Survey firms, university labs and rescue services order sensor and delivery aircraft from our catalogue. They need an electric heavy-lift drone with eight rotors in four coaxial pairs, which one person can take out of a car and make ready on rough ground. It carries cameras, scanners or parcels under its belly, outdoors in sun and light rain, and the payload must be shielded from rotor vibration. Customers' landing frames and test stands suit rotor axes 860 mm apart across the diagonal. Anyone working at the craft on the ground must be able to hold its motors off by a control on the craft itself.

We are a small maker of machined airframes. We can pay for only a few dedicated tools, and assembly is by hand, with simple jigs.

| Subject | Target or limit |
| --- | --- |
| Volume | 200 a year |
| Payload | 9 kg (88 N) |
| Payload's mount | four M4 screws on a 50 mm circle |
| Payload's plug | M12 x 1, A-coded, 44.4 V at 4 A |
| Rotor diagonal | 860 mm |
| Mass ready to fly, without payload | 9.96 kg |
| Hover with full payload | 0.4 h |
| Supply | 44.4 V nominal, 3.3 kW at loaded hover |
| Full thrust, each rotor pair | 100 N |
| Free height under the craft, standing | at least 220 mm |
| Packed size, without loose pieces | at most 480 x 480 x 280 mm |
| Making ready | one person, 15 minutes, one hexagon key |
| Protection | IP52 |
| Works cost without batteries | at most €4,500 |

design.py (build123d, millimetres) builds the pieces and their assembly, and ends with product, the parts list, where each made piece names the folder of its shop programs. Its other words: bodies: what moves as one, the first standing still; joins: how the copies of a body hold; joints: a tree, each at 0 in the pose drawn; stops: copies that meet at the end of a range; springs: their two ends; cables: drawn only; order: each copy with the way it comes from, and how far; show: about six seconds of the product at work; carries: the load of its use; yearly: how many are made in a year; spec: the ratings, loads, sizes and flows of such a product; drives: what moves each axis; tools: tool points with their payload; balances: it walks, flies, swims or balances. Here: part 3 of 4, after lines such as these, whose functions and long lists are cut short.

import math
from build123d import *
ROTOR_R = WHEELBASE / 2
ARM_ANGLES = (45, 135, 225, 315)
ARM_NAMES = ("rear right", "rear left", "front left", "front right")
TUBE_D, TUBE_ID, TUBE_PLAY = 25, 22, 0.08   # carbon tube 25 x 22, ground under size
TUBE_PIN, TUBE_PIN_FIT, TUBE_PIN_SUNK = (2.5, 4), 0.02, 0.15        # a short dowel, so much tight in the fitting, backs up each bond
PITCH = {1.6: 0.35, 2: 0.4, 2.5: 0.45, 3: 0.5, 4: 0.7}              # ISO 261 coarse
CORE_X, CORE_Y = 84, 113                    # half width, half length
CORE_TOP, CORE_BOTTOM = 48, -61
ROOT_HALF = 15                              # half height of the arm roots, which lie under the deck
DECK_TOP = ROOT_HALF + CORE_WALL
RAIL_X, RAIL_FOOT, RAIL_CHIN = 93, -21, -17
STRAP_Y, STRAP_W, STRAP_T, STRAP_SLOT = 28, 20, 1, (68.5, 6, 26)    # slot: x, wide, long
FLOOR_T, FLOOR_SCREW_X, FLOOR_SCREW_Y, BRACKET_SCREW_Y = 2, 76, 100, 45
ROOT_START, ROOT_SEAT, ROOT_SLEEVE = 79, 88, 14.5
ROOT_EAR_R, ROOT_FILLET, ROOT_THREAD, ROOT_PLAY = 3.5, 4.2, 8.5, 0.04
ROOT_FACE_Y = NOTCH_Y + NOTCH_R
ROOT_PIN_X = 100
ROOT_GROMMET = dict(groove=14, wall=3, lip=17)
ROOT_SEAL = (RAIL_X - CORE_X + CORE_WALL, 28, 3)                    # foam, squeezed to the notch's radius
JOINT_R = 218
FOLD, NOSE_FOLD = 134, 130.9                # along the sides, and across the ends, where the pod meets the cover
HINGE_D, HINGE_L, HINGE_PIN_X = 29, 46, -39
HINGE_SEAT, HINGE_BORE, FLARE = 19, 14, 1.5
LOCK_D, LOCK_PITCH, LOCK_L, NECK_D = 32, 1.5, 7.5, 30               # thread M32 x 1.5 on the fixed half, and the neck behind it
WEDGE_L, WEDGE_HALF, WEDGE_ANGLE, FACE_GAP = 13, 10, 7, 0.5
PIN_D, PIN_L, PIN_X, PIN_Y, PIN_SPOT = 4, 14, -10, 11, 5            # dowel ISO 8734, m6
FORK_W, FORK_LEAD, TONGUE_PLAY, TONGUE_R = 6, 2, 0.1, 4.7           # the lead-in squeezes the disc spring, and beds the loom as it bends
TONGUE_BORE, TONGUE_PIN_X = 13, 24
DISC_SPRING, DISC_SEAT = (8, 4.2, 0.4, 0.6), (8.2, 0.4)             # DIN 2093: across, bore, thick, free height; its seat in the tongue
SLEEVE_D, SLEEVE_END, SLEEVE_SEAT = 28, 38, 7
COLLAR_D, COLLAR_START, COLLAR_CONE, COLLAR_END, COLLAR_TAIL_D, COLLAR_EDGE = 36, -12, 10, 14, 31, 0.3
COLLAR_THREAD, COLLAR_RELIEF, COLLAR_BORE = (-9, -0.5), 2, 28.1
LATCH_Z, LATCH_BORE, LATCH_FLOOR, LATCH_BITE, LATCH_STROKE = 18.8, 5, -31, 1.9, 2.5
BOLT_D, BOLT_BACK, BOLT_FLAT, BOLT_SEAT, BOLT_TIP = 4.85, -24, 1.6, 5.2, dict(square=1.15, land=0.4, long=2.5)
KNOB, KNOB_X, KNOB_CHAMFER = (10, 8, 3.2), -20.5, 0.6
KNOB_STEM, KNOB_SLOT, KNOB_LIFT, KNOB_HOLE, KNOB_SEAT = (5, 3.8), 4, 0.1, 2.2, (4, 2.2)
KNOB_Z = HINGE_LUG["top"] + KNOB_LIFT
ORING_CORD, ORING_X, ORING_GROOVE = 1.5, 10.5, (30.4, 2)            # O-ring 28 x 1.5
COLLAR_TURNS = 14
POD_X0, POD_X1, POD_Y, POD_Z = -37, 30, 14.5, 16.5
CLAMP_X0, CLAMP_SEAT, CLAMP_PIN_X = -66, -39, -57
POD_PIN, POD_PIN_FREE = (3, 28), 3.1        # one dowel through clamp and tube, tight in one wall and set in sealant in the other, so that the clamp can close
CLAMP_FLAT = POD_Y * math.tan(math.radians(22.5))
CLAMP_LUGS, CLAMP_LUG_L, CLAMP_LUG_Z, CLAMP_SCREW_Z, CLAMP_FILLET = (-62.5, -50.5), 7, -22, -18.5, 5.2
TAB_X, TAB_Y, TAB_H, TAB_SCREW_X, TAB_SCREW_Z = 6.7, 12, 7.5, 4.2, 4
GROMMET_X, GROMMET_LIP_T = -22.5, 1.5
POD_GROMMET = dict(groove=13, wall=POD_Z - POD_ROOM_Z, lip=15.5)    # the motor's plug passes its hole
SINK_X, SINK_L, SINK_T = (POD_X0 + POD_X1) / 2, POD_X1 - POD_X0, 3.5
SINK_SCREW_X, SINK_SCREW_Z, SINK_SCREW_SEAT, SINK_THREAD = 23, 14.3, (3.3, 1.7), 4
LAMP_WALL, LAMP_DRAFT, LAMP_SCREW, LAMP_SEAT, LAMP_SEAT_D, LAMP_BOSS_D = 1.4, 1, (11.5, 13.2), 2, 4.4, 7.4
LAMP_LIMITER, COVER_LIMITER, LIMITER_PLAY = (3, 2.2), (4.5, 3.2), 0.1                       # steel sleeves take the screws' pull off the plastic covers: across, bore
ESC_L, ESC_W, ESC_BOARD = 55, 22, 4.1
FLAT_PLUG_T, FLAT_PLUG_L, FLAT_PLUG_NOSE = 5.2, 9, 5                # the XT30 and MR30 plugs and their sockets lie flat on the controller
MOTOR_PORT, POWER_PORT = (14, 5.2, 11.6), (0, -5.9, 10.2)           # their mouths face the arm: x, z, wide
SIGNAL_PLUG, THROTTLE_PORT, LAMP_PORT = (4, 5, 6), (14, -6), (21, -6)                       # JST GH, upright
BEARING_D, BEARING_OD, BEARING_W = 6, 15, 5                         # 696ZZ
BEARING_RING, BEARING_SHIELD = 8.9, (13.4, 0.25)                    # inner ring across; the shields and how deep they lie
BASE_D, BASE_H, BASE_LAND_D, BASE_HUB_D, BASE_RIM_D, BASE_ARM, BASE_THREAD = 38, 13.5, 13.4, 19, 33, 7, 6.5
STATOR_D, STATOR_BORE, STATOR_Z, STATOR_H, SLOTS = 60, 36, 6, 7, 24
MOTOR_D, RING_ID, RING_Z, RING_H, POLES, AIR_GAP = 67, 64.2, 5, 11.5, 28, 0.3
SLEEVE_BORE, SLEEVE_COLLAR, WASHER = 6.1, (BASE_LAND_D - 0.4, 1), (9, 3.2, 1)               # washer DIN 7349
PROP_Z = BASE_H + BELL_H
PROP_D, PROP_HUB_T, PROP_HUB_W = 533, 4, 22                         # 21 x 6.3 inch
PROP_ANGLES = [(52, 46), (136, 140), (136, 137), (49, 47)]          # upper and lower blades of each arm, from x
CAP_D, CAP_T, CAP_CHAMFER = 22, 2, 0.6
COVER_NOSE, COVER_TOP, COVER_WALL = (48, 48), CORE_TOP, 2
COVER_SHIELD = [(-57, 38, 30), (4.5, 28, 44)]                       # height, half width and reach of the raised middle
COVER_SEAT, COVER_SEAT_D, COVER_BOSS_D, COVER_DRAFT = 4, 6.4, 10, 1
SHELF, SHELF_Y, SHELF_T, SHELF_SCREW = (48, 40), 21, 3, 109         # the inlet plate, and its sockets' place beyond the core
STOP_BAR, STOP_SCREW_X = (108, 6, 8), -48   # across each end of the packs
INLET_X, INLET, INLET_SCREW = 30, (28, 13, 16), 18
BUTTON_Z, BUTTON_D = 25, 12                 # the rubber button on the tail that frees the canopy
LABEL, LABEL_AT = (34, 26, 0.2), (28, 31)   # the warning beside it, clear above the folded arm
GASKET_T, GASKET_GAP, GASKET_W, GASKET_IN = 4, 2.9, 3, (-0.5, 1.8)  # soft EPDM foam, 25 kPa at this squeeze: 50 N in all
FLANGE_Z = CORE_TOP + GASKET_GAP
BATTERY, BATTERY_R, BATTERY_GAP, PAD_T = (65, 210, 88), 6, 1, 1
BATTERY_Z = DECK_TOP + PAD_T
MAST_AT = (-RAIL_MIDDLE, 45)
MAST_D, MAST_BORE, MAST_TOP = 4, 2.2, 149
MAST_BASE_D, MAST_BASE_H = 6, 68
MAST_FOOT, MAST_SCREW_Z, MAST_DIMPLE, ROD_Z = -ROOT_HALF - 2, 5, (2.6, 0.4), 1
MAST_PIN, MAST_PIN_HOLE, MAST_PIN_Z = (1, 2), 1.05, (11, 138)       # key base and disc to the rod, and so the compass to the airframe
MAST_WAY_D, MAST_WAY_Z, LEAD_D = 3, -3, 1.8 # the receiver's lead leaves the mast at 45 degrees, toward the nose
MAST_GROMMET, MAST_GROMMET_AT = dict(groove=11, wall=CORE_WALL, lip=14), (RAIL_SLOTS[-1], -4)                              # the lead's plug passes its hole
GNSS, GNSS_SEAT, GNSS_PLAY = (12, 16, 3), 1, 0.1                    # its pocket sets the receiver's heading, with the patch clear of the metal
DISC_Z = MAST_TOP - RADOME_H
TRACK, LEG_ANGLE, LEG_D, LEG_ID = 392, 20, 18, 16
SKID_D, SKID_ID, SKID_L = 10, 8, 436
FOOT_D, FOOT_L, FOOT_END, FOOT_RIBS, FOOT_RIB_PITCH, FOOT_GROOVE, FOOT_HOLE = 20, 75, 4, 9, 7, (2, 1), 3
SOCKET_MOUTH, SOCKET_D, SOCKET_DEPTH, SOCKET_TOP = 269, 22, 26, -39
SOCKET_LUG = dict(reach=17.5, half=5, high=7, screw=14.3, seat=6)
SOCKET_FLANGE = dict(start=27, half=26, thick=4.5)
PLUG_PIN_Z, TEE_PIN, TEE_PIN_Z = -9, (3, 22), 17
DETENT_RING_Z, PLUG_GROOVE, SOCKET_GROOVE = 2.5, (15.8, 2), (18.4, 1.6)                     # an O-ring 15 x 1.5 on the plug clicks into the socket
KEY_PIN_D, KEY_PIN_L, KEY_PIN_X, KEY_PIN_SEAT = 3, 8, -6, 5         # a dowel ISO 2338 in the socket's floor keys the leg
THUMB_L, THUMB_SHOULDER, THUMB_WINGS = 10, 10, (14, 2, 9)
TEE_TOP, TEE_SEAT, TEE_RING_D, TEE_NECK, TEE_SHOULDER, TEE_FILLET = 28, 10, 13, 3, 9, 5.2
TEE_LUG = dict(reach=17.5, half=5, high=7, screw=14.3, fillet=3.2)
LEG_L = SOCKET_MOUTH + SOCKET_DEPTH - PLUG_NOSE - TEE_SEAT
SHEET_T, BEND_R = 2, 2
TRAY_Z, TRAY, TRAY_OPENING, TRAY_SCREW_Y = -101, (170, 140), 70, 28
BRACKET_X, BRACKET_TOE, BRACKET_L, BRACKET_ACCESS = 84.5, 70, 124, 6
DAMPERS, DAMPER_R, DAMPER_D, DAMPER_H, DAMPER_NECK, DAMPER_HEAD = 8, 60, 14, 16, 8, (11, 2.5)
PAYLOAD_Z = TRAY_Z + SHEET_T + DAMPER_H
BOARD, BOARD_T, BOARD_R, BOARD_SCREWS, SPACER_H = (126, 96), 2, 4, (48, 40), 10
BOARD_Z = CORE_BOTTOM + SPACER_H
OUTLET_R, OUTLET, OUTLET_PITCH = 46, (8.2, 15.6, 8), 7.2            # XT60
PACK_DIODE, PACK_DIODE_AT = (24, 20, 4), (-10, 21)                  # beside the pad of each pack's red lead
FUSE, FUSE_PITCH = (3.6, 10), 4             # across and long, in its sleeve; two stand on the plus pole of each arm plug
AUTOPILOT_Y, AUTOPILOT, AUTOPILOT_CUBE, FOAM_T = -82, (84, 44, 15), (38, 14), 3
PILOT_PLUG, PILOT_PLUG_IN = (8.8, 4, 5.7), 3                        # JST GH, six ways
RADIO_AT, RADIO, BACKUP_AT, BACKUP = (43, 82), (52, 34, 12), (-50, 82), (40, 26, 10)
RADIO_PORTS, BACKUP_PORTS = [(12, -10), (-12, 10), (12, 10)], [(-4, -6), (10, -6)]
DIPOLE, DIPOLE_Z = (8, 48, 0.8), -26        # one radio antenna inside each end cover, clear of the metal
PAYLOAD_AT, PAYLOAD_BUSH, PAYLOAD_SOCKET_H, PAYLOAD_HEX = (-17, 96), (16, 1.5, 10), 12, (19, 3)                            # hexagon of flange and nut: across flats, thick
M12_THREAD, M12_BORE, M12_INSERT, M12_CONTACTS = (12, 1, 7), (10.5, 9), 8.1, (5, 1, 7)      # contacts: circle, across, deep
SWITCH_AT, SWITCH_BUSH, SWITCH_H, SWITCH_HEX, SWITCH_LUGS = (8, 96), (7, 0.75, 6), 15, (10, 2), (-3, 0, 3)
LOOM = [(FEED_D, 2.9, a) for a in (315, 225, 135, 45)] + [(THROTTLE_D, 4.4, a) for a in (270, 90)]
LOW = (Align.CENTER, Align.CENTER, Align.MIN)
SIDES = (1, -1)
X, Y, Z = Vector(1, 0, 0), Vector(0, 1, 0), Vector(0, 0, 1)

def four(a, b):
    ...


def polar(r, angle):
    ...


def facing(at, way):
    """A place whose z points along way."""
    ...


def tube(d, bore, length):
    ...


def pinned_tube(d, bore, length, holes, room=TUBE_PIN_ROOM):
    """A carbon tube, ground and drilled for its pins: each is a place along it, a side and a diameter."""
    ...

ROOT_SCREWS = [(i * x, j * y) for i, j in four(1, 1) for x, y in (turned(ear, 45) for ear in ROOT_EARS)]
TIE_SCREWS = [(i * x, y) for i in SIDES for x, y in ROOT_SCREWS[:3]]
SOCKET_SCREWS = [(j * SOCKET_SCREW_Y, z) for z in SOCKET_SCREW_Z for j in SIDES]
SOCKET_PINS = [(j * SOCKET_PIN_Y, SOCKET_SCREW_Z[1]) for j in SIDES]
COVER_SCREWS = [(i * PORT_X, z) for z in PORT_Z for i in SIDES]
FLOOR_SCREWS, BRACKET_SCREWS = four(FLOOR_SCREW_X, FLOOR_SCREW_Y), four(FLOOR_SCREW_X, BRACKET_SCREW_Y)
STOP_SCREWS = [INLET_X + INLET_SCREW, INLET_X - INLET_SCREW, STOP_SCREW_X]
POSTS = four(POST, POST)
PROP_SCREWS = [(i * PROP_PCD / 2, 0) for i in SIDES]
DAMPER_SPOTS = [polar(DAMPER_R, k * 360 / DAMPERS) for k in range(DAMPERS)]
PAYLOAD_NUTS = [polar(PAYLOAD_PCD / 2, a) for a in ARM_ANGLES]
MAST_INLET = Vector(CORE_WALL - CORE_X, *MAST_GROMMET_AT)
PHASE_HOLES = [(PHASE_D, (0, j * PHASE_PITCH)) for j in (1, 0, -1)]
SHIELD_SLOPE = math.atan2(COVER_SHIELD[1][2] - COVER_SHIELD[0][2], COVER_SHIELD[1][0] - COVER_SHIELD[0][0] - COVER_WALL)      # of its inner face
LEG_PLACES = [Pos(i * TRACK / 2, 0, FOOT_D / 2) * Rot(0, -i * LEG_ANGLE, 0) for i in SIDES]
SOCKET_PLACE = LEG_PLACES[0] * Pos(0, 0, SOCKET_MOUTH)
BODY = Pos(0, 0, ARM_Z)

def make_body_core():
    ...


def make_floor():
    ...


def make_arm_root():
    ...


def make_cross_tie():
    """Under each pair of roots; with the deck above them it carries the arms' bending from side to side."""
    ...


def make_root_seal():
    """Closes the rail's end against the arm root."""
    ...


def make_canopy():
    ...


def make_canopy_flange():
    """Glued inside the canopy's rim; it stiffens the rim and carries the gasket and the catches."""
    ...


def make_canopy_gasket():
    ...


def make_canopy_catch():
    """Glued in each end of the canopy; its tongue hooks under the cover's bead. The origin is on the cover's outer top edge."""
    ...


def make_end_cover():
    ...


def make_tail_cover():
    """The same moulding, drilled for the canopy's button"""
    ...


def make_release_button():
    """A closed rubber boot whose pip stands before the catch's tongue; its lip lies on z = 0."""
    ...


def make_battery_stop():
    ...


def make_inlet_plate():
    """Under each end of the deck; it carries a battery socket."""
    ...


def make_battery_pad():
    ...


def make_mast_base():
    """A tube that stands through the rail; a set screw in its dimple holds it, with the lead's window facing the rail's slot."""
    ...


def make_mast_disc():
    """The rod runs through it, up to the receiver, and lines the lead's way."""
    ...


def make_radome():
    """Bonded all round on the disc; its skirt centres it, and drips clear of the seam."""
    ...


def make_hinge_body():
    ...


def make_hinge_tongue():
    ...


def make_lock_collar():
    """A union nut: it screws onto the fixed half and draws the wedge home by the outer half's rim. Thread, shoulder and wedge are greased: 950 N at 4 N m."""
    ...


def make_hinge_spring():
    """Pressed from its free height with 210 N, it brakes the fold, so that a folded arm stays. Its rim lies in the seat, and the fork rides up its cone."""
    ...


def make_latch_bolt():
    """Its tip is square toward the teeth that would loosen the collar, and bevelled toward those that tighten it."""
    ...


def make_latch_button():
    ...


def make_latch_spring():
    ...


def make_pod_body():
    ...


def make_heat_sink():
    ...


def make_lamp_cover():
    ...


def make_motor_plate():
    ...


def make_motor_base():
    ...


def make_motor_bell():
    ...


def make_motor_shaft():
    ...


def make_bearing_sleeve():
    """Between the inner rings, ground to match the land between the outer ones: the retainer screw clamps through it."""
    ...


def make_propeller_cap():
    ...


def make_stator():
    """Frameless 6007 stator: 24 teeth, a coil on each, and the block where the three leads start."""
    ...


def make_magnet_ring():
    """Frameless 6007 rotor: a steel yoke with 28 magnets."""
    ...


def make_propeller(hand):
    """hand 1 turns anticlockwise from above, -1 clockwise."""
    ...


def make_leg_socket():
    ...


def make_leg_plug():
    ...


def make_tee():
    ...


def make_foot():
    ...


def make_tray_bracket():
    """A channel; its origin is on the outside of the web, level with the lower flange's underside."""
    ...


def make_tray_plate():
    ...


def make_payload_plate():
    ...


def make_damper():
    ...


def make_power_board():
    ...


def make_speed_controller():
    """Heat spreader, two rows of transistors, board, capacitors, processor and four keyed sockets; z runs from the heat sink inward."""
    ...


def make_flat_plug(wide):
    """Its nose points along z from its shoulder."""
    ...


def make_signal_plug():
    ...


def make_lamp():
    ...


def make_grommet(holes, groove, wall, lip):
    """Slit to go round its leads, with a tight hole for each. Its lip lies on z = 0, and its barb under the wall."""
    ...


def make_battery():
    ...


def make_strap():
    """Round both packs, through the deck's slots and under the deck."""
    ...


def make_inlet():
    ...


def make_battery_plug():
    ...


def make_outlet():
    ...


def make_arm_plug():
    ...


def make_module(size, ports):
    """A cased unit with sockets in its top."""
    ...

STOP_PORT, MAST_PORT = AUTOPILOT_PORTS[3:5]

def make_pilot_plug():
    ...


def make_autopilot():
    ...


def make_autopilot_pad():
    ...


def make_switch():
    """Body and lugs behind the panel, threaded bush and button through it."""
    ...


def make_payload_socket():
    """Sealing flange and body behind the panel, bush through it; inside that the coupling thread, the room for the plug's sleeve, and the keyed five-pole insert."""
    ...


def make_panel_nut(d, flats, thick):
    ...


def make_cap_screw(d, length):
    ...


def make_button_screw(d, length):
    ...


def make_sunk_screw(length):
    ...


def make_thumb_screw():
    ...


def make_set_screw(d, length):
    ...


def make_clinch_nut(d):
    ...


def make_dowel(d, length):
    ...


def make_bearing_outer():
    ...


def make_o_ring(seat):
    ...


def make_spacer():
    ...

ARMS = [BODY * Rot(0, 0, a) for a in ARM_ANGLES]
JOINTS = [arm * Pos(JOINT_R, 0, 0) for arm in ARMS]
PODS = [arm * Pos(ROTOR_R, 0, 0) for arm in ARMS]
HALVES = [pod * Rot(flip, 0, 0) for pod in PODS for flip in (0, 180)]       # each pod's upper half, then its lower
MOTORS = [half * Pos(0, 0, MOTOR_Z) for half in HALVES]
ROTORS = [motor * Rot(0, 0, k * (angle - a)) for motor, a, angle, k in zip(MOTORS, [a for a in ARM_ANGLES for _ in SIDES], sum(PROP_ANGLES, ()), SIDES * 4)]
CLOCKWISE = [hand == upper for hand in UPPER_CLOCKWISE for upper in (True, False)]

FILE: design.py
PROPS = [rotor * Pos(0, 0, PROP_Z + PROP_HUB_T / 2) * Rot(180 * (n % 2), 0, 0) for n, rotor in enumerate(ROTORS)]
SINKS = [half * Pos(SINK_X, POD_Y, 0) * Rot(-90, 0, 0) for half in HALVES]
LAMPS = [pod * Plane.YZ.offset(POD_X1).location for pod in PODS]
ENDS = [BODY * Rot(0, 0, a) for a in (0, 180)]                              # rear, front
COVERS = [end * Pos(0, CORE_Y, 0) for end in ENDS]
INLETS = [cover * Pos(INLET_X, SHELF_Y, ROOT_HALF) for cover in COVERS]
SWITCH, PAYLOAD_SOCKET = (BODY * Pos(*spot, CORE_BOTTOM) * Rot(0, 180, 0) for spot in (SWITCH_AT, PAYLOAD_AT))
STOP_PLUG, MAST_PLUG = (BODY * Pos(x, AUTOPILOT_Y + y, CORE_BOTTOM + FOAM_T + AUTOPILOT[2] - PILOT_PLUG_IN) for x, y in (STOP_PORT, MAST_PORT))
DIPOLES = [cover * Pos(0, COVER_SHIELD[1][2] - COVER_WALL - (COVER_SHIELD[1][0] - DIPOLE_Z) * math.tan(SHIELD_SLOPE), DIPOLE_Z) * Rot(90 - math.degrees(SHIELD_SLOPE), 0, 0) for cover in COVERS]
CONTROLLERS = [place * Rot(180, 0, 0) for place in SINKS]
LATCHES = [joint * Pos(0, 0, LATCH_Z) for joint in JOINTS]
SOCKETS = [Rot(0, 0, a) * SOCKET_PLACE for a in (0, 180)]
THUMBS = [place * Plane((-SOCKET_LUG["screw"], SOCKET_LUG["half"], SOCKET_LUG["high"] / 2), x_dir=Z, z_dir=Y).location for place in SOCKETS]
# On the XT60 and XT30 plugs the chamfered end is minus: here it lies over the board's ground pad, and takes the black lead.
OUTLETS = [arm * Pos(OUTLET_R, 0, BOARD_Z + BOARD_T) * Rot(0, 0, 180) for arm in ARMS]
FUSES = [arm * Pos(OUTLET_R + i * FUSE_PITCH / 2, OUTLET_PITCH / 2, BOARD_Z + BOARD_T + 3 * OUTLET[2]) for arm in ARMS for i in SIDES]
MAST = BODY * Pos(*MAST_AT, 0)
ALONG, DOWN = Rot(0, 90, 0), Rot(180, 0, 0)
UNDERSIDE = CORE_BOTTOM - FLOOR_T
CORNERS = [(1, 1), (-1, 1), (-1, -1), (1, -1)]                              # in the order of the arms
TIE_Z = ROOT_PLAY - ROOT_HALF - SHEET_T
ROD_L = DISC_Z - GNSS_SEAT - ROD_Z
STUB_L = JOINT_R - HINGE_SEAT - ROOT_SEAT
ARM_TUBE_L = ROTOR_R + CLAMP_SEAT - JOINT_R - SLEEVE_SEAT
# An arm's short pins, from its root outward: how far out, which way they look, and the face that they go into
TUBE_PINS = [(ROOT_PIN_X, Z, ROOT_HALF - ROOT_PLAY), (JOINT_R + HINGE_PIN_X, Z, HINGE_D / 2), (JOINT_R + TONGUE_PIN_X, -Z, SLEEVE_D / 2)]


def pin_holes(pins, start, d=TUBE_PIN[0]):
    return [(x - start, Plane(ALONG).to_local_coords(out), d) for x, out, *_ in pins]


if __name__ == "__main__":
    root, hinge, tongue, collar, pod_body, sink = make_arm_root(), make_hinge_body(), make_hinge_tongue(), make_lock_collar(), make_pod_body(), make_heat_sink()
    stub = pinned_tube(TUBE_D, TUBE_ID, STUB_L, pin_holes(TUBE_PINS[:2], ROOT_SEAT))
    arm_tube = pinned_tube(TUBE_D, TUBE_ID, ARM_TUBE_L, pin_holes(TUBE_PINS[2:], JOINT_R + SLEEVE_SEAT) + pin_holes([(ROTOR_R + CLAMP_PIN_X, j * Y) for j in SIDES], JOINT_R + SLEEVE_SEAT, POD_PIN[0]))
    rod = pinned_tube(MAST_D, MAST_BORE, ROD_L, [(z - ROD_Z, -X, MAST_PIN_HOLE) for z in MAST_PIN_Z], room=0)
    bolt, button, latch_spring, pod_pin, mast_pin, pilot_plug = make_latch_bolt(), make_latch_button(), make_latch_spring(), make_dowel(*POD_PIN), make_dowel(*MAST_PIN), make_pilot_plug()
    lamp_limiter, cover_limiter = tube(*LAMP_LIMITER, LAMP_SEAT), tube(*COVER_LIMITER, COVER_SEAT)
    leg = pinned_tube(LEG_D, LEG_ID, LEG_L, [*[(TEE_PIN_Z - TEE_SEAT, i * X, TEE_PIN[0]) for i in SIDES], (LEG_L + PLUG_PIN_Z, Y, TUBE_PIN[0])])
    skid, tube_pin, tee_pin, leg_ring = tube(SKID_D - TUBE_PLAY, SKID_ID, SKID_L), make_dowel(*TUBE_PIN), make_dowel(*TEE_PIN), make_o_ring(PLUG_GROOVE[0])
    plate, base, bell, shaft, cap = make_motor_plate(), make_motor_base(), make_motor_bell(), make_motor_shaft(), make_propeller_cap()
    stator, ring, outer, inner, washer = make_stator(), make_magnet_ring(), make_bearing_outer(), tube(BEARING_RING, BEARING_D, BEARING_W), tube(*WASHER)
    left_prop, right_prop, controller, lamp, lens, grommet = make_propeller(1), make_propeller(-1), make_speed_controller(), make_lamp(), make_lamp_cover(), make_grommet(PHASE_HOLES, **POD_GROMMET)
    tie, seal, root_grommet, sleeve, nut3, nut4 = make_cross_tie(), make_root_seal(), make_grommet([(d, polar(r, a - 90)) for d, r, a in LOOM], **ROOT_GROMMET), make_bearing_sleeve(), make_clinch_nut(3), make_clinch_nut(4)
    catch, battery, strap, stop_bar, dipole = make_canopy_catch(), make_battery(), make_strap(), make_battery_stop(), Box(*DIPOLE, align=LOW)
    hinge_spring, motor_plug, power_plug, signal_plug = make_hinge_spring(), make_flat_plug(MOTOR_PORT[2]), make_flat_plug(POWER_PORT[2]), make_signal_plug()
    fuse, pack_diode = Cylinder(FUSE[0] / 2, FUSE[1], align=LOW), make_module(PACK_DIODE, [])
    socket, plug, tee, foot, bracket, damper = make_leg_socket(), make_leg_plug(), make_tee(), make_foot(), make_tray_bracket(), make_damper()
    shelf, inlet, battery_plug, outlet, arm_plug, spacer = make_inlet_plate(), make_inlet(), make_battery_plug(), make_outlet(), make_arm_plug(), make_spacer()
    pivot, key_pin, o_ring, thumb, s3x10 = make_dowel(PIN_D, PIN_L), make_dowel(KEY_PIN_D, KEY_PIN_L), make_o_ring(SLEEVE_D), make_thumb_screw(), make_sunk_screw(10)
    m16x5, m2x6, m25x10, m25x12, m3x10, m3x14, m4x12 = (make_cap_screw(*size) for size in ((1.6, 5), (2, 6), (2.5, 10), (2.5, 12), (3, 10), (3, 14), (4, 12)))
    b25x6, b3x5, b3x6, b3x8, b3x10 = (make_button_screw(*size) for size in ((2.5, 6), (3, 5), (3, 6), (3, 8), (3, 10)))
    bearing_seats = [motor * Pos(0, 0, z) for motor in MOTORS for z in (0, BASE_H - BEARING_W)]
    inner_seats = [rotor * Pos(0, 0, z) for rotor in ROTORS for z in (0, BASE_H - BEARING_W)]
    assembly = Compound(children=[
        BODY * make_body_core(),  # Body core-1
        BODY * Pos(0, 0, UNDERSIDE) * make_floor(),  # Floor-1
        *[BODY * Pos(x, y, UNDERSIDE) * DOWN * b3x6 for x, y in FLOOR_SCREWS],  # Floor screw
        *[BODY * Pos(x, y, CORE_BOTTOM) * spacer for x, y in four(*BOARD_SCREWS)],  # Board spacer
        *[BODY * Pos(x, y, UNDERSIDE) * DOWN * b3x6 for x, y in four(*BOARD_SCREWS)],  # Spacer screw
        BODY * Pos(0, 0, BOARD_Z) * make_power_board(),  # Power board-1
        *[BODY * Pos(x, y, BOARD_Z + BOARD_T) * b3x6 for x, y in four(*BOARD_SCREWS)],  # Board screw
        *[place * outlet for place in OUTLETS],  # Arm outlet
        *[place * Pos(0, 0, OUTLET[2]) * arm_plug for place in OUTLETS],  # Arm plug
        *[place * fuse for place in FUSES],  # Arm fuse
        *[end * Pos(*PACK_DIODE_AT, BOARD_Z + BOARD_T) * pack_diode for end in ENDS],  # Pack diode
        BODY * Pos(0, AUTOPILOT_Y, CORE_BOTTOM) * make_autopilot_pad(),  # Autopilot pad-1
        BODY * Pos(0, AUTOPILOT_Y, CORE_BOTTOM + FOAM_T) * make_autopilot(),  # Autopilot-1
        BODY * Pos(*RADIO_AT, CORE_BOTTOM) * make_module(RADIO, RADIO_PORTS),  # Radio-1
        *[place * dipole for place in DIPOLES],  # Radio antenna
        BODY * Pos(*BACKUP_AT, CORE_BOTTOM) * make_module(BACKUP, BACKUP_PORTS),  # Backup supply-1
        PAYLOAD_SOCKET * make_payload_socket(),  # Payload socket-1
        PAYLOAD_SOCKET * Pos(0, 0, FLOOR_T) * make_panel_nut(PAYLOAD_BUSH[0], *PAYLOAD_HEX),  # Payload socket nut-1
        SWITCH * make_switch(),  # Arming switch-1
        SWITCH * Pos(0, 0, FLOOR_T) * make_panel_nut(SWITCH_BUSH[0], *SWITCH_HEX),  # Switch nut-1
        STOP_PLUG * pilot_plug,  # Stop plug-1
        *[arm * Pos(ROOT_SEAT, 0, 0) * Rot(180 * (n % 2), 0, 0) * root for n, arm in enumerate(ARMS)],  # Arm root
        *[BODY * Pos(x, y, DECK_TOP) * s3x10 for x, y in ROOT_SCREWS],  # Root screw
        *[arm * Plane((ROOT_START, 0, 0), x_dir=Z, z_dir=-X).location * root_grommet for arm in ARMS],  # Root grommet
        *[BODY * Pos(i * (RAIL_X - ROOT_SEAL[0] / 2), j * ROOT_FACE_Y, 0) * Rot(j * 90, 0, 0) * seal for i, j in CORNERS],  # Root seal
        *[end * Pos(0, 0, TIE_Z) * tie for end in ENDS],  # Cross tie
        *[end * Pos(x, y, TIE_Z) * DOWN * b3x8 for end in ENDS for x, y in TIE_SCREWS],  # Tie screw
        *[arm * Pos(ROOT_SEAT, 0, 0) * ALONG * stub for arm in ARMS],  # Stub tube
        *[joint * hinge for joint in JOINTS],  # Hinge body
        *[place * Pos(LATCH_FLOOR, 0, 0) * ALONG * latch_spring for place in LATCHES],  # Latch spring
        *[place * bolt for place in LATCHES],  # Latch bolt
        *[joint * Pos(KNOB_X, 0, KNOB_Z) * button for joint in JOINTS],  # Latch button
        *[joint * Pos(KNOB_X, 0, KNOB_Z + KNOB[2] - KNOB_SEAT[1]) * m2x6 for joint in JOINTS],  # Latch screw
        *[joint * Pos(PIN_X, PIN_Y, -PIN_L / 2) * pivot for joint in JOINTS],  # Hinge pin
        *[joint * tongue for joint in JOINTS],  # Hinge tongue
        *[joint * Pos(PIN_X, PIN_Y, (FORK_W - TONGUE_PLAY) / 2 - DISC_SEAT[1]) * hinge_spring for joint in JOINTS],  # Hinge spring
        *[joint * collar for joint in JOINTS],  # Lock collar
        *[joint * Pos(ORING_X, 0, 0) * ALONG * o_ring for joint in JOINTS],  # Collar O-ring
        *[joint * Pos(SLEEVE_SEAT, 0, 0) * ALONG * arm_tube for joint in JOINTS],  # Arm tube
        *[arm * facing(X * x + out * (face - TUBE_PIN_SUNK), -out) * tube_pin for arm in ARMS for x, out, face in TUBE_PINS],  # Tube pin
        *[pod * pod_body for pod in PODS],  # Pod body
        *[pod * facing((CLAMP_PIN_X, TUBE_PIN_SUNK - POD_Y, 0), Y) * pod_pin for pod in PODS],  # Pod pin
        *[pod * facing((x, -CLAMP_FLAT, CLAMP_SCREW_Z), -Y) * m25x12 for pod in PODS for x in CLAMP_LUGS],  # Pod clamp screw
        *[half * Pos(GROMMET_X, 0, POD_Z) * grommet for half in HALVES],  # Grommet
        *[place * sink for place in SINKS],  # Heat sink
        *[place * Pos(x, y, SINK_T - SINK_SCREW_SEAT[1]) * m16x5 for place in SINKS for x, y in four(SINK_SCREW_X, SINK_SCREW_Z)],  # Sink screw
        *[place * controller for place in CONTROLLERS],  # Speed controller
        *[place * Plane.YZ.offset(MOTOR_PORT[0] - SINK_X).location * Pos(MOTOR_PORT[1], ESC_BOARD + FLAT_PLUG_T / 2) * motor_plug for place in CONTROLLERS],  # Motor plug
        *[place * Plane.YZ.offset(POWER_PORT[0] - SINK_X).location * Pos(POWER_PORT[1], ESC_BOARD + FLAT_PLUG_T / 2) * power_plug for place in CONTROLLERS],  # Power plug
        *[place * Pos(THROTTLE_PORT[0] - SINK_X, THROTTLE_PORT[1], ESC_BOARD) * signal_plug for place in CONTROLLERS],  # Throttle plug
        *[place * Pos(LAMP_PORT[0] - SINK_X, LAMP_PORT[1], ESC_BOARD) * signal_plug for place in CONTROLLERS[::2]],  # Lamp plug
        *[place * lamp for place in LAMPS],  # Lamp
        *[place * lens for place in LAMPS],  # Lamp cover
        *[place * Pos(x, y, 0) * lamp_limiter for place in LAMPS for x, y in four(*LAMP_SCREW)],  # Lamp limiter
        *[place * Pos(x, y, LAMP_SEAT) * m2x6 for place in LAMPS for x, y in four(*LAMP_SCREW)],  # Lamp screw
        *[half * Pos(0, 0, POD_Z) * plate for half in HALVES],  # Motor plate
        *[half * facing((i * TAB_SCREW_X, j * POD_Y, POD_Z + TAB_SCREW_Z), j * Y) * b25x6 for half in HALVES for j, i in four(1, 1)],  # Tab screw
        *[half * Pos(x, y, POD_Z) * DOWN * m3x14 for half in HALVES for x, y in POSTS],  # Motor screw
        *[motor * base for motor in MOTORS],  # Motor base
        *[motor * Pos(0, 0, STATOR_Z) * stator for motor in MOTORS],  # Stator
        *[place * outer for place in bearing_seats],  # Bearing outer ring
        *[place * inner for place in inner_seats],  # Bearing inner ring
        *[rotor * Pos(0, 0, BEARING_W) * sleeve for rotor in ROTORS],  # Bearing sleeve
        *[rotor * shaft for rotor in ROTORS],  # Motor shaft
        *[rotor * Pos(0, 0, BASE_H) * bell for rotor in ROTORS],  # Motor bell
        *[rotor * Pos(0, 0, RING_Z) * ring for rotor in ROTORS],  # Magnet ring
        *[rotor * DOWN * washer for rotor in ROTORS],  # Shaft washer
        *[rotor * Pos(0, 0, -WASHER[2]) * DOWN * b3x8 for rotor in ROTORS],  # Shaft screw
        *[place * right_prop for place, clockwise in zip(PROPS, CLOCKWISE) if clockwise],  # Propeller CW
        *[place * left_prop for place, clockwise in zip(PROPS, CLOCKWISE) if not clockwise],  # Propeller CCW
        *[rotor * Pos(0, 0, PROP_Z + PROP_HUB_T) * cap for rotor in ROTORS],  # Propeller cap
        *[rotor * Pos(x, y, PROP_Z + PROP_HUB_T + CAP_T) * m3x10 for rotor in ROTORS for x, y in PROP_SCREWS],  # Propeller screw
        COVERS[0] * make_tail_cover(),  # Tail cover-1
        COVERS[1] * make_end_cover(),  # End cover-1
        COVERS[0] * facing((0, COVER_NOSE[1], BUTTON_Z), Y) * make_release_button(),  # Release button-1
        COVERS[0] * Plane((LABEL_AT[0], COVER_NOSE[1], LABEL_AT[1]), x_dir=X, z_dir=Y).location * Box(*LABEL, align=LOW),  # Warning label-1
        *[place * facing((x, 0, z), Y) * cover_limiter for place in COVERS for x, z in COVER_SCREWS],  # Cover limiter
        *[place * facing((x, COVER_SEAT, z), Y) * b3x10 for place in COVERS for x, z in COVER_SCREWS],  # Cover screw
        *[place * Pos(0, 0, ROOT_HALF - SHELF_T) * shelf for place in COVERS],  # Inlet plate
        *[end * Pos(0, SHELF_SCREW, DECK_TOP) * stop_bar for end in ENDS],  # Battery stop
        *[end * Pos(x, SHELF_SCREW, DECK_TOP + STOP_BAR[2]) * m3x14 for end in ENDS for x in STOP_SCREWS],  # Plate screw
        *[place * inlet for place in INLETS],  # Battery inlet
        *[place * Pos(i * INLET_SCREW, 0, 2) * b3x5 for place in INLETS for i in SIDES],  # Inlet screw
        *[place * Pos(0, 0, 2) * battery_plug for place in INLETS],  # Battery plug
        BODY * Pos(0, 0, DECK_TOP) * make_battery_pad(),  # Battery pad-1
        *[end * Pos((BATTERY[0] + BATTERY_GAP) / 2, 0, BATTERY_Z) * battery for end in ENDS],  # Battery
        *[end * Pos(0, STRAP_Y, ROOT_HALF) * strap for end in ENDS],  # Battery strap
        BODY * make_canopy(),  # Canopy-1
        BODY * Pos(0, 0, FLANGE_Z) * make_canopy_flange(),  # Canopy flange-1
        BODY * Pos(0, 0, FLANGE_Z - GASKET_T) * make_canopy_gasket(),  # Canopy gasket-1
        *[place * Pos(0, COVER_NOSE[1], COVER_TOP) * catch for place in COVERS],  # Canopy catch
        MAST * Pos(0, 0, DECK_TOP) * make_mast_base(),  # Mast base-1
        MAST * facing((MAST_DIMPLE[1] - MAST_BASE_D / 2 - 3, 0, MAST_SCREW_Z), -X) * make_set_screw(2.5, 3),  # Mast screw-1
        BODY * facing(MAST_INLET, X) * make_grommet([(LEAD_D, (0, 0))], **MAST_GROMMET),  # Mast grommet-1
        MAST * Pos(0, 0, ROD_Z) * rod,  # Mast rod-1
        *[MAST * facing((-MAST_BASE_D / 2, 0, z), X) * mast_pin for z in MAST_PIN_Z],  # Mast pin
        MAST * Pos(0, 0, DISC_Z) * make_mast_disc(),  # Mast disc-1
        MAST * Pos(0, 0, DISC_Z - GNSS_SEAT) * make_module(GNSS, []),  # Satellite receiver-1
        MAST * Pos(0, 0, DISC_Z) * make_radome(),  # Radome-1
        MAST_PLUG * pilot_plug,  # Mast plug-1
        *[place * socket for place in SOCKETS],  # Leg socket
        *[end * facing((CORE_X + SOCKET_FLANGE["thick"], y, z), X) * m4x12 for end in ENDS for y, z in SOCKET_SCREWS],  # Socket screw
        *[end * facing((CORE_X - KEY_PIN_L / 2, y, z), X) * key_pin for end in ENDS for y, z in SOCKET_PINS],  # Socket pin
        *[place * Pos(KEY_PIN_X, 0, SOCKET_DEPTH + KEY_PIN_SEAT - KEY_PIN_L) * key_pin for place in SOCKETS],  # Key pin
        *[place * thumb for place in THUMBS],  # Thumb screw
        *[place * Pos(0, 0, TEE_SEAT) * leg for place in LEG_PLACES],  # Leg tube
        *[place * Pos(0, 0, TEE_SEAT + LEG_L) * plug for place in LEG_PLACES],  # Leg plug
        *[place * facing((0, LEG_D / 2 - TUBE_PIN_SUNK, TEE_SEAT + LEG_L + PLUG_PIN_Z), -Y) * tube_pin for place in LEG_PLACES],  # Plug pin
        *[place * Pos(0, 0, TEE_SEAT + LEG_L + DETENT_RING_Z) * leg_ring for place in LEG_PLACES],  # Leg ring
        *[place * tee for place in LEG_PLACES],  # Tee
        *[place * facing((-TEE_PIN[1] / 2, 0, TEE_PIN_Z), X) * tee_pin for place in LEG_PLACES],  # Tee pin
        *[place * facing((TEE_LUG["half"], -TEE_LUG["screw"], TEE_TOP - TEE_LUG["high"] / 2), X) * m25x10 for place in LEG_PLACES],  # Tee screw
        *[place * facing((0, -SKID_L / 2, 0), Y) * skid for place in LEG_PLACES],  # Skid tube
        *[place * facing((0, j * (SKID_L / 2 + FOOT_END), 0), -j * Y) * foot for place in LEG_PLACES for j in SIDES],  # Foot
        *[end * Pos(BRACKET_X, 0, TRAY_Z + SHEET_T) * bracket for end in ENDS],  # Tray bracket
        *[BODY * Pos(x, y, UNDERSIDE - SHEET_T) * DOWN * b3x8 for x, y in BRACKET_SCREWS],  # Bracket screw

        BODY * Pos(0, 0, TRAY_Z) * make_tray_plate(),  # Tray plate-1
        *[BODY * Pos(x, y, TRAY_Z) * DOWN * b3x6 for x, y in four(FLOOR_SCREW_X, TRAY_SCREW_Y)],  # Tray screw
        *[end * Pos(FLOOR_SCREW_X, j * TRAY_SCREW_Y, TRAY_Z + 2 * SHEET_T) * nut3 for end in ENDS for j in SIDES],  # Bracket nut
        *[BODY * Pos(x, y, PAYLOAD_Z - DAMPER_H / 2) * damper for x, y in DAMPER_SPOTS],  # Damper
        BODY * Pos(0, 0, PAYLOAD_Z) * make_payload_plate(),  # Payload plate-1
        *[BODY * Pos(x, y, PAYLOAD_Z + SHEET_T) * nut4 for x, y in PAYLOAD_NUTS],  # Payload nut
    ])


# ================================================================ the product
def at(place, x=0, y=0, z=0):
    return [round(v, 3) for v in (place * Pos(x, y, z)).position]


def way(place, x=0, y=0, z=0):
    return [round(v, 5) for v in ((place * Pos(x, y, z)).position - place.position).normalized()]


def names(piece, n=0, each=1):
    """The copies of a piece that belong to the n-th arm, motor or leg."""
    return [f"{piece}-{n * each + k + 1}" for k in range(each)]


def one(piece, n=0):
    return f"{piece}-{n + 1}"


def propeller(n):
    return one("Propeller CW" if CLOCKWISE[n] else "Propeller CCW", CLOCKWISE[:n].count(CLOCKWISE[n]))


def parked(k, angle):
    """The turns that set both propellers of an arm at this angle to it."""
    return {ROTOR_NAMES[n]: (ARM_ANGLES[k] + angle - drawn) * (-1 if CLOCKWISE[n] else 1) % 180 for n, drawn in enumerate(PROP_ANGLES[k], 2 * k)}


def unlocked(arm):
    return {f"{arm} latch": -LATCH_STROKE, f"{arm} lock": UNSCREWED}


def put(copies, place=None, direction=None, travel=None):
    step = {"put": [copies] if isinstance(copies, str) else copies}
    return step | {"from": way(place, *direction), "travel": travel} if place else step


def made(name, material, finish, **more):
    return {name: {"folder": name.lower().replace(" ", "_"), "material": material, "finish": finish, **more}}


def bought(name, what, finish, grams=None, material=None, **more):
    return {name: {"bought": what, "finish": finish, **({"grams": grams} if grams else {}), **({"material": material} if material else {}), **more}}


def thread(male, d, pitch, start, end):
    return [{"male": male, "d": d, "pitch": pitch, "from": list(start), "to": list(end)}]


def carbon(name, d, bore, length, more=""):
    return bought(name, f"carbon fibre tube {d} x {bore}, cut to {length:.0f}{more}", "#1d1e20 plastic", round(math.pi / 4 * (d * d - bore * bore) * length * 1.55e-3, 1), "carbon fibre")


ALU, BLACK, GREY, STEEL = "aluminium 6061-T6", "#18191b anodised aluminium", "#6d6f73 anodised aluminium", "#222326 stainless steel"
MOTOR = "frameless brushless outrunner motor 6007, 24 slots, 28 poles, 160 rpm/V, 48 V 25 A"
PIECES = {
    **made("Body core", ALU, "#2a2b2e anodised aluminium"),
    **made("Floor", "phenolic laminate", "#1d1e20 plastic"),
    **made("Arm root", ALU, BLACK),
    **made("Cross tie", ALU, BLACK),
    **made("Root seal", "foam", "black foam"),
    **made("Hinge body", ALU, BLACK, threads=thread(True, LOCK_D, LOCK_PITCH, (-FACE_GAP, 0, 0), (-LOCK_L, 0, 0))),
    **made("Hinge tongue", "aluminium 7075-T6", BLACK),
    **made("Lock collar", ALU, BLACK, threads=thread(False, LOCK_D, LOCK_PITCH, *((x, 0, 0) for x in COLLAR_THREAD))),
    **made("Latch bolt", "stainless steel 303", "stainless steel"),
    **made("Latch button", ALU, BLACK),
    **made("Latch spring", "stainless steel 304", "stainless steel"),
    **made("Pod body", ALU, "#2a2b2e anodised aluminium"),
    **made("Heat sink", ALU, GREY),
    **made("Lamp cover", "PC", "#c4c7cb plastic"),
    **made("Motor plate", ALU, GREY),
    **made("Motor base", ALU, BLACK),
    **made("Motor bell", ALU, BLACK),
    **made("Motor shaft", "stainless steel 420", "stainless steel"),
    **made("Bearing sleeve", "stainless steel 303", "stainless steel"),
    **made("Propeller cap", ALU, BLACK),
    **made("Canopy", "ASA", "#eeeff1 plastic"),
    **made("Canopy flange", "ASA", "#eeeff1 plastic"),
    **made("Canopy catch", "PA12", "black plastic"),
    **made("Canopy gasket", "foam", "black foam"),
    **made("End cover", "PC-ABS", "#3b3c3f plastic"),
    **made("Tail cover", "PC-ABS", "#3b3c3f plastic"),
    **made("Battery stop", ALU, BLACK),
    **made("Inlet plate", ALU, BLACK),
    **made("Battery pad", "rubber EPDM", "black rubber"),
    **made("Autopilot pad", "foam", "grey foam"),
    **made("Power board", "FR4", "green plastic"),
    **made("Mast base", ALU, BLACK),
    **made("Mast disc", ALU, BLACK),
    **made("Radome", "PA12", "black paint"),
    **made("Leg socket", ALU, "#2a2b2e anodised aluminium"),
    **made("Leg plug", ALU, BLACK),
    **made("Tee", ALU, "#2a2b2e anodised aluminium"),
    **made("Foot", "rubber EPDM", "black rubber"),
    **made("Tray bracket", "aluminium 5052-H32", GREY),
    **made("Tray plate", ALU, BLACK),
    **made("Payload plate", ALU, BLACK),
    **carbon("Stub tube", TUBE_D, TUBE_ID, STUB_L, " and cross-drilled"),
    **carbon("Arm tube", TUBE_D, TUBE_ID, ARM_TUBE_L, " and cross-drilled"),
    **carbon("Leg tube", LEG_D, LEG_ID, LEG_L, " and cross-drilled"),
    **carbon("Skid tube", SKID_D, SKID_ID, SKID_L),
    **carbon("Mast rod", MAST_D, MAST_BORE, ROD_L, " and cross-drilled"),
    **bought("Propeller CW", "carbon propeller 21 x 6.3 inch, clockwise", "#2b2c2f plastic", 34, "carbon fibre"),
    **bought("Propeller CCW", "carbon propeller 21 x 6.3 inch, anticlockwise", "#2b2c2f plastic", 34, "carbon fibre"),
    **bought("Stator", MOTOR, "#5b3a26 paint", 88, "copper"),
    **bought("Magnet ring", MOTOR, "#8b8d91 paint", 40, "steel"),
    **bought("Bearing outer ring", "BEARING 696", "steel"),
    **bought("Bearing inner ring", "BEARING 696", "steel"),
    **bought("Speed controller", "brushless speed controller board 12S 40 A, coated, with keyed sockets and a current-limited 5 V 0.5 A lamp output", "#1f5a34 plastic", 19, "FR4"),
    **bought("Motor plug", "MR30 cable plug 3-pole, 15 A continuous, 30 A peak", "#d9a521 plastic", 1.4),
    **bought("Power plug", "XT30 cable plug 2-pole, 15 A continuous, 30 A peak", "#d9a521 plastic", 1.1),
    **bought("Throttle plug", "JST GH cable plug with latch", "white plastic", 0.1),
    **bought("Lamp plug", "JST GH cable plug with latch, other key", "white plastic", 0.1),
    **bought("Lamp", "LED module 5 V 1 W on an aluminium star", "white plastic", 1.5),
    **bought("Grommet", "slit multi-hole rubber grommet 13 x 4.5, for 3 leads of 2.8", "black rubber", material="rubber"),
    **bought("Root grommet", "slit multi-hole rubber grommet 14 x 3, for 4 leads of 3.2 and 2 of 1.8", "black rubber", material="rubber"),
    **bought("Mast grommet", "slit rubber grommet 11 x 2.6, for a lead of 1.8", "black rubber", material="rubber"),
    **bought("Mast plug", "JST GH cable plug 6-pole with latch", "white plastic", 0.1),
    **bought("Stop plug", "JST GH cable plug 6-pole with latch", "white plastic", 0.1),
    **bought("Lamp limiter", f"stainless spacer sleeve {LAMP_LIMITER[1]} x {LAMP_LIMITER[0]} x {LAMP_SEAT}", "stainless steel", 0.05, "stainless steel 304"),
    **bought("Cover limiter", f"stainless spacer sleeve {COVER_LIMITER[1]} x {COVER_LIMITER[0]} x {COVER_SEAT}", "stainless steel", 0.25, "stainless steel 304"),
    **bought("Damper", "solid silicone vibration damper 14 x 16, 50 Shore A, 3 kg at 1.5 mm", "#85878b rubber", material="silicone"),
    **bought("Release button", "silicone push-button boot for a 12 mm hole", "black rubber", material="silicone"),
    **bought("Battery", "lithium battery pack 12S 44.4 V 15 Ah with protection board, fuse and thermistor", "#2d3f5c plastic", 2600),
    **bought("Battery strap", "hook-and-loop battery strap 20 x 520", "black fabric", 11, "fabric", flexible=True),
    **bought("Battery inlet", "anti-spark panel socket 2-pole 60 V, 150 A continuous, 250 A peak, with screw terminals", "#d9a521 plastic", 16),
    **bought("Battery plug", "anti-spark cable plug 2-pole 60 V, 150 A continuous, 250 A peak", "#d9a521 plastic", 14),
    **bought("Arm outlet", "XT60 board connector 60 A", "#d9a521 plastic", 3.5),
    **bought("Arm plug", "XT60 cable plug 60 A", "#d9a521 plastic", 3.5),
    **bought("Arm fuse", "chip fuse 30 A, for at least 60 V DC, 10 x 3.1, in a heat-shrink sleeve", "black plastic", 0.5),
    **bought("Pack diode", "ideal-diode module 80 V 150 A, 0.5 milliohm, to solder on a board", "black plastic", 6),
    **bought("Warning label", "printed polyester label 34 x 26, self-adhesive, letters 4 mm high: RADIO CUT FIRST. NO HAND UNDER TURNING ROTORS", "#e8c21a plastic", 0.3),
    **bought("Autopilot", "autopilot 5 V 2.5 W with two supply inputs, inertial sensors, barometer, and eight throttle outputs on a failsafe processor with a two-channel stop input", "#d96a1e plastic", 73),
    **bought("Radio", "command and telemetry radio 2.4 GHz 5 V 2 W with two antenna sockets", "dark grey plastic", 25),
    **bought("Radio antenna", "self-adhesive dipole antenna 2.4 GHz, 48 x 8, with coaxial lead", "black plastic", 1.5),
    **bought("Backup supply", "DC converter module 20 to 100 V in, 5 V 3 A out", "dark grey plastic", 18),
    **bought("Payload socket", "M12 A-coded female panel socket 5-pole 60 V 4 A, IP67 open or mated, rear mounting M16 x 1.5", "nickel brass", 17,
             threads=thread(True, *PAYLOAD_BUSH[:2], (0, 0, PAYLOAD_BUSH[2]), (0, 0, 0)) + thread(False, *M12_THREAD[:2], (0, 0, PAYLOAD_BUSH[2]), (0, 0, PAYLOAD_BUSH[2] - M12_THREAD[2]))),
    **bought("Payload socket nut", "panel nut M16 x 1.5", "nickel brass", 2.8, "brass", threads=thread(False, *PAYLOAD_BUSH[:2], (0, 0, 0), (0, 0, PAYLOAD_HEX[1]))),
    **bought("Satellite receiver", "GNSS module 16 x 12 x 3 with low patch antenna and compass, 5 V 0.3 W", "black plastic", 1.8),
    **bought("Arming switch", "sealed latching panel push button with a gold changeover contact, 30 V 0.1 A, M7 bush", "red plastic", 3, threads=thread(True, *SWITCH_BUSH[:2], (0, 0, SWITCH_BUSH[2]), (0, 0, 0))),
    **bought("Switch nut", "panel nut M7 x 0.75", "nickel brass", 0.7, "brass", threads=thread(False, *SWITCH_BUSH[:2], (0, 0, 0), (0, 0, SWITCH_HEX[1]))),
    **bought("Collar O-ring", "ORING 28x1.5", "black rubber"),
    **bought("Leg ring", "ORING 15x1.5", "black rubber"),
    **bought("Hinge spring", "stainless disc spring DIN 2093 8 x 4.2 x 0.4, free height 0.6", "stainless steel", 0.1, "stainless spring steel 301"),
    **{name: {"bought": f"ISO2338 {d}x{length}", "finish": "stainless steel"} for name, (d, length) in {
        "Tube pin": TUBE_PIN, "Pod pin": POD_PIN, "Mast pin": MAST_PIN, "Plug pin": TUBE_PIN, "Tee pin": TEE_PIN, "Key pin": (KEY_PIN_D, KEY_PIN_L), "Socket pin": (KEY_PIN_D, KEY_PIN_L)}.items()},
    **bought("Hinge pin", f"hardened stainless dowel pin {PIN_D} m6 x {PIN_L}, ISO 8734", "stainless steel", 1.4, "stainless steel 420"),
    **bought("Shaft washer", "thick washer 3.2 x 9 x 1, DIN 7349", "stainless steel", 0.4, "stainless steel 304"),
    **bought("Bracket nut", "CLINCH M3", "stainless steel"),
    **bought("Payload nut", "CLINCH M4", "stainless steel"),
    **bought("Thumb screw", f"wing screw M3 x {THUMB_L} with shoulder", STEEL, 4, "stainless steel 304", threads=thread(True, 3, PITCH[3], (0, 0, 0), (0, 0, -THUMB_L))),
    **bought("Board spacer", f"hexagon spacer M3 x {SPACER_H}, tapped through", "aluminium", 0.5, ALU, threads=thread(False, 3, PITCH[3], (0, 0, 0), (0, 0, SPACER_H))),
    # These screws are black stainless steel, clamp metal or laminate, and go in with medium thread locker.
    **{name: {"bought": size, "finish": STEEL} for name, size in {
        "Floor screw": "ISO7380 M3x6", "Spacer screw": "ISO7380 M3x6", "Board screw": "ISO7380 M3x6", "Root screw": "ISO10642 M3x10", "Latch screw": "ISO4762 M2x6",
        "Pod clamp screw": "ISO4762 M2.5x12", "Sink screw": "ISO4762 M1.6x5", "Tab screw": "ISO7380 M2.5x6", "Motor screw": "ISO4762 M3x14",
        "Shaft screw": "ISO7380 M3x8", "Propeller screw": "ISO4762 M3x10", "Plate screw": "ISO4762 M3x14", "Socket screw": "ISO4762 M4x12", "Tee screw": "ISO4762 M2.5x10",
        "Bracket screw": "ISO7380 M3x8", "Tray screw": "ISO7380 M3x6", "Tie screw": "ISO7380 M3x8", "Mast screw": "ISO4026 M2.5x3"}.items()},
    # These pass through plastics that thread locker would craze: they have a nylon locking patch, and go in dry. Lamp and cover screws seat on their limiters, at 0.15 and 0.5 N m.
    **bought("Lamp screw", "ISO4762 M2x6", STEEL),
    **bought("Cover screw", "ISO7380 M3x10", "stainless steel"),
    **bought("Inlet screw", "ISO7380 M3x5", STEEL),
}

ROTOR_NAMES = [f"{arm} {level} rotor" for arm in ARM_NAMES for level in ("upper", "lower")]
LEG_NAMES = ("right leg", "left leg")
UNSCREWED = 360 * COLLAR_TURNS
SLID_BACK = 360 * (ROTOR_R + CLAMP_X0 - JOINT_R - COLLAR_END) / LOCK_PITCH
BODIES, JOINS, AXES, STOPS, SPRINGS, DRIVES, ORDER = {"frame": ["Body core-1"]}, [], [], [], [], [], []
COVER_COPIES = ("Tail cover-1", "End cover-1")

# ---- motors: each is built aside on its plate
for n, (motor, rotor) in enumerate(zip(MOTORS, ROTOR_NAMES)):
    outers, inners = names("Bearing outer ring", n, 2), names("Bearing inner ring", n, 2)
    BODIES[rotor] = [*inners, *names("Propeller screw", n, 2), propeller(n), *(one(p, n) for p in ("Motor shaft", "Motor bell", "Magnet ring", "Bearing sleeve", "Shaft washer", "Shaft screw", "Propeller cap"))]
    JOINS += [[one("Stator", n), one("Motor base", n), "glue"], [one("Magnet ring", n), one("Motor bell", n), "glue"], [one("Motor shaft", n), one("Motor bell", n), "press"],
              [one("Shaft screw", n), one("Motor shaft", n), "glue"],       # thread locker
              *[[ring, one("Motor base", n), "press"] for ring in outers],
              [one("Grommet", n), one("Pod body", n // 2), "snap"], [one("Speed controller", n), one("Heat sink", n), "glue"]]      # thermal adhesive
    plugs, lamp_plug = [one("Motor plug", n), one("Power plug", n)], [] if n % 2 else [one("Lamp plug", n // 2)]
    JOINS += [[copy, one("Speed controller", n), "press"] for copy in (*plugs, one("Throttle plug", n), *lamp_plug)]      # their sprung contacts hold them, and they pull out by hand
    AXES += [{"name": rotor, "type": "hinge", "on": f"{ARM_NAMES[n // 2]} arm", "moves": rotor, "at": at(motor, z=BASE_H / 2), "axis": [0, 0, -1 if CLOCKWISE[n] else 1]}]
    # Direct drive, 0.06 N m an ampere: 15 A rated, 25 A peak. Hovering at 20 kg asks 0.7 N m at 4,000 rpm.
    DRIVES += [{"joint": rotor, "by": [one("Stator", n), one("Magnet ring", n)], "rated": 0.9, "peak": 1.5, "speed": 36000, "brake": False}]
    ORDER += [{"group": f"bell {n + 1}", "steps": [put(one("Motor bell", n)), put(one("Motor shaft", n), motor, Z, 25), put(one("Magnet ring", n), motor, -Z, 25)]},
              {"group": f"motor {n + 1}", "steps": [
                  put(one("Motor base", n)), put([outers[0], inners[0]], motor, -Z, 10), put(one("Bearing sleeve", n), motor, Z, 12), put([outers[1], inners[1]], motor, Z, 10),
                  put(one("Stator", n), motor, Z, 15), put(f"@bell {n + 1}", motor, Z, 25), put(one("Shaft washer", n), motor, -Z, 8), put(one("Shaft screw", n), motor, -Z, 12),
                  put(one("Motor plate", n), motor, -Z, 12), put(names("Motor screw", n, 4), motor, -Z, 18)]},
              {"group": f"sink {n + 1}", "steps": [put(one("Heat sink", n)), put(one("Speed controller", n), HALVES[n], -Y, 12),
                                                    put(plugs, HALVES[n], -X, 7), put([one("Throttle plug", n), *lamp_plug], HALVES[n], -Y, 6)]}]

# ---- pods and arms
for k, (name, joint, pod) in enumerate(zip(ARM_NAMES, JOINTS, PODS)):
    BODIES[f"{name} arm"] = [copy for piece, each in (
        ("Hinge tongue", 1), ("Arm tube", 1), ("Pod body", 1), ("Pod pin", 1), ("Pod clamp screw", 2), ("Grommet", 2), ("Heat sink", 2), ("Sink screw", 8), ("Speed controller", 2), ("Lamp", 1), ("Lamp cover", 1),
        ("Lamp limiter", 4), ("Lamp screw", 4), ("Motor plate", 2), ("Tab screw", 8), ("Motor screw", 8), ("Motor base", 2), ("Stator", 2), ("Bearing outer ring", 4),
        ("Motor plug", 2), ("Power plug", 2), ("Throttle plug", 2), ("Lamp plug", 1), ("Hinge spring", 1)) for copy in names(piece, k, each)]
    pins = names("Tube pin", k, len(TUBE_PINS))
    BODIES[f"{name} arm"] += pins[2:]
    BODIES[f"{name} latch"] = [one(piece, k) for piece in ("Latch bolt", "Latch button", "Latch screw")]
    JOINS += [[pin, one(piece, k), "press"] for pin, piece in zip([*pins, one("Pod pin", k)], ("Arm root", "Hinge body", "Hinge tongue", "Pod body"))]
    BODIES[f"{name} collar"] = [one("Lock collar", k), one("Collar O-ring", k)]
    JOINS += [[one("Stub tube", k), one("Arm root", k), "glue"], [one("Hinge body", k), one("Stub tube", k), "glue"], [one("Hinge pin", k), one("Hinge body", k), "press"],
              [one("Arm tube", k), one("Hinge tongue", k), "glue"], [one("Pod body", k), one("Arm tube", k), "clamp"], [one("Lamp", k), one("Pod body", k), "glue"],
              [one("Root grommet", k), one("Arm root", k), "snap"], [one("Root seal", k), one("Arm root", k), "glue"], [one("Arm outlet", k), "Power board-1", "solder"],
              *[[copy, one("Arm plug", k), "solder"] for copy in names("Arm fuse", k, 2)],
              [one("Arm plug", k), one("Arm outlet", k), "press"]]          # its sprung contacts hold it, and it pulls out by hand
    ahead, halves = (k + 1) % 4, [one("Hinge tongue", k), one("Hinge body", k)]
    first = {**unlocked(name), **parked(k, 36), **unlocked(ARM_NAMES[ahead]), **parked(ahead, 90), f"{ARM_NAMES[ahead]} fold": 40}
    folded, meeting = (FOLD, halves) if k % 2 else (NOSE_FOLD, [one("Heat sink", 2 * k), COVER_COPIES[k // 2]])
    AXES[:0] = [{"name": f"{name} fold", "type": "hinge", "on": "frame", "moves": f"{name} arm", "at": at(joint, PIN_X, PIN_Y), "axis": [0, 0, 1], "range": [0, folded],
                 "after": first, "holds_by": halves},        # pressed together by the collar when straight, and by the disc spring at any angle
                {"name": f"{name} lock", "type": "screw", "on": f"{name} arm", "moves": f"{name} collar", "at": at(joint), "axis": way(joint, *X), "pitch": LOCK_PITCH, "range": [0, SLID_BACK],
                 "after": {f"{name} latch": -LATCH_STROKE}, "comes_out": True, "holds_by": [one("Latch bolt", k), one("Lock collar", k)]}]
    AXES += [{"name": f"{name} latch", "type": "slide", "on": "frame", "moves": f"{name} latch", "at": at(LATCHES[k], KNOB_X), "axis": way(joint, *X), "range": [-LATCH_STROKE, 0]}]
    SPRINGS += [{"copy": one("Latch spring", k), "from": ["frame", at(LATCHES[k], LATCH_FLOOR)], "to": [f"{name} latch", at(LATCHES[k], BOLT_BACK)]}]
    STOPS += [{"joint": f"{name} latch", "at": end, "between": [one("Latch button", k), one("Hinge body", k)]} for end in (-LATCH_STROKE, 0)]
    STOPS += [{"joint": f"{name} fold", "at": end, "between": pair} for end, pair in ((0, halves), (folded, meeting))]
    STOPS += [{"joint": f"{name} lock", "at": end, "between": [one("Lock collar", k), one(piece, k)]} for end, piece in ((0, "Hinge tongue"), (SLID_BACK, "Pod body"))]
    # Tubes are bonded, and the pod is clamped, on a jig that sets hinge pin and rotors upright.
    # The loom is fed through from the body with its plugs on, and its cord is hooked on the pod's pin; the controllers are plugged in before their heat sinks, wetted with sealant, close the pod.
    steps, closing = [put(one("Pod body", k))], []
    for n in (2 * k, 2 * k + 1):
        half, tabs = HALVES[n], names("Tab screw", n, 4)
        steps += [put(one("Grommet", n), half, Z, 10), put(f"@motor {n + 1}", half, Z, 20), put(tabs[:2], half, Y, 12), put(tabs[2:], half, -Y, 12)]
        closing += [put(f"@sink {n + 1}", half, Y, 15), put(names("Sink screw", n, 4), half, Y, 8)]
    pinned = [put(pin, joint, out, 6) for pin, (_, out, _) in zip(pins, TUBE_PINS)]
    ORDER += [{"group": f"pod {k + 1}", "steps": steps + [put(one("Lamp", k), pod, X, 10), put(one("Lamp cover", k), pod, X, 12), put(names("Lamp limiter", k, 4), pod, X, 12), put(names("Lamp screw", k, 4), pod, X, 14)]},
              {"group": f"collar {k + 1}", "steps": [put(one("Lock collar", k)), put(one("Collar O-ring", k), joint, -X, 25)]},
              {"group": f"tongue {k + 1}", "steps": [put(one("Hinge tongue", k)), put(one("Hinge spring", k), joint, Z, 5)]},
              {"group": f"plug {k + 1}", "steps": [put(one("Arm plug", k)), put(names("Arm fuse", k, 2), joint, Z, 12)]},
              {"group": f"arm {k + 1}", "steps": [
                  put(one("Arm root", k)), put(one("Root seal", k), ENDS[k // 2], -Y, 4), put(one("Stub tube", k), joint, X, 65), pinned[0], put(one("Hinge body", k), joint, X, 30), pinned[1],
                  put(one("Latch spring", k), joint, X, 32), put(one("Latch bolt", k), joint, X, 25), put(one("Latch button", k), joint, Z, 5), put(one("Latch screw", k), joint, Z, 10),
                  put(f"@tongue {k + 1}", joint, X, 20), put(one("Hinge pin", k), joint, Z, 25), put(f"@collar {k + 1}", joint, X, 55),
                  put(one("Arm tube", k), joint, X, 35), pinned[2], put(f"@pod {k + 1}", joint, X, 32), put(one("Pod pin", k), joint, Y, 32), put(names("Pod clamp screw", k, 2), joint, -Y, 15),
                  *closing, put(one("Root grommet", k), joint, -X, 10)]}]

# ---- legs
for k, (name, place) in enumerate(zip(LEG_NAMES, LEG_PLACES)):
    feet = names("Foot", k, 2)
    BODIES[name] = [*feet, *(one(p, k) for p in ("Leg tube", "Leg plug", "Plug pin", "Leg ring", "Tee", "Tee screw", "Tee pin", "Skid tube"))]
    BODIES[f"{name} clamp"] = [one("Thumb screw", k)]
    JOINS += [[one("Leg plug", k), one("Leg tube", k), "glue"], [one("Tee", k), one("Leg tube", k), "clamp"], [one("Skid tube", k), one("Tee", k), "glue"],
              *[[f, one("Skid tube", k), "press"] for f in feet], [one("Key pin", k), one("Leg socket", k), "press"]]
    JOINS += [[one("Tee pin", k), one("Tee", k), "press"], [one("Plug pin", k), one("Leg plug", k), "press"], *[[pin, "Body core-1", "press"] for pin in names("Socket pin", k, 2)]]
    # The thumb screw draws the slit socket shut on the leg; with it slack, the ring in its groove still holds the leg in.
    AXES += [{"name": f"{name} clamp", "type": "screw", "on": "frame", "moves": f"{name} clamp", "at": at(THUMBS[k]), "axis": way(THUMBS[k], *Z), "pitch": PITCH[3], "range": [0, 360 * THUMB_L / PITCH[3]], "comes_out": True,
              "holds_by": [one("Thumb screw", k), one("Leg socket", k)]}]
    STOPS += [{"joint": f"{name} clamp", "at": 0, "between": [one("Thumb screw", k), one("Leg socket", k)]}]
    AXES += [{"name": f"{name} release", "type": "slide", "on": "frame", "moves": name, "at": at(place, z=SOCKET_MOUTH + SOCKET_DEPTH / 2), "axis": way(place, *-Z), "range": [0, SOCKET_DEPTH + 4],
              "after": {f"{name} clamp": 360}, "comes_out": True, "lifted": True, "holds_by": [one("Leg socket", k), one("Leg tube", k)]}]
    ORDER += [{"group": name, "steps": [put(one("Tee", k)), put(one("Skid tube", k), place, Y, SKID_L / 2 + 20), put(feet[0], place, Y, FOOT_L), put(feet[1], place, -Y, FOOT_L),
                                        put(one("Leg tube", k), place, Z, 22), put(one("Tee pin", k), place, X, 25), put(one("Tee screw", k), place, X, 14),
                                        put(one("Leg plug", k), place, Z, 22), put(one("Plug pin", k), place, Y, 6), put(one("Leg ring", k), place, Z, 10)]}]

# ---- body
DAMPER_COPIES = names("Damper", 0, DAMPERS)
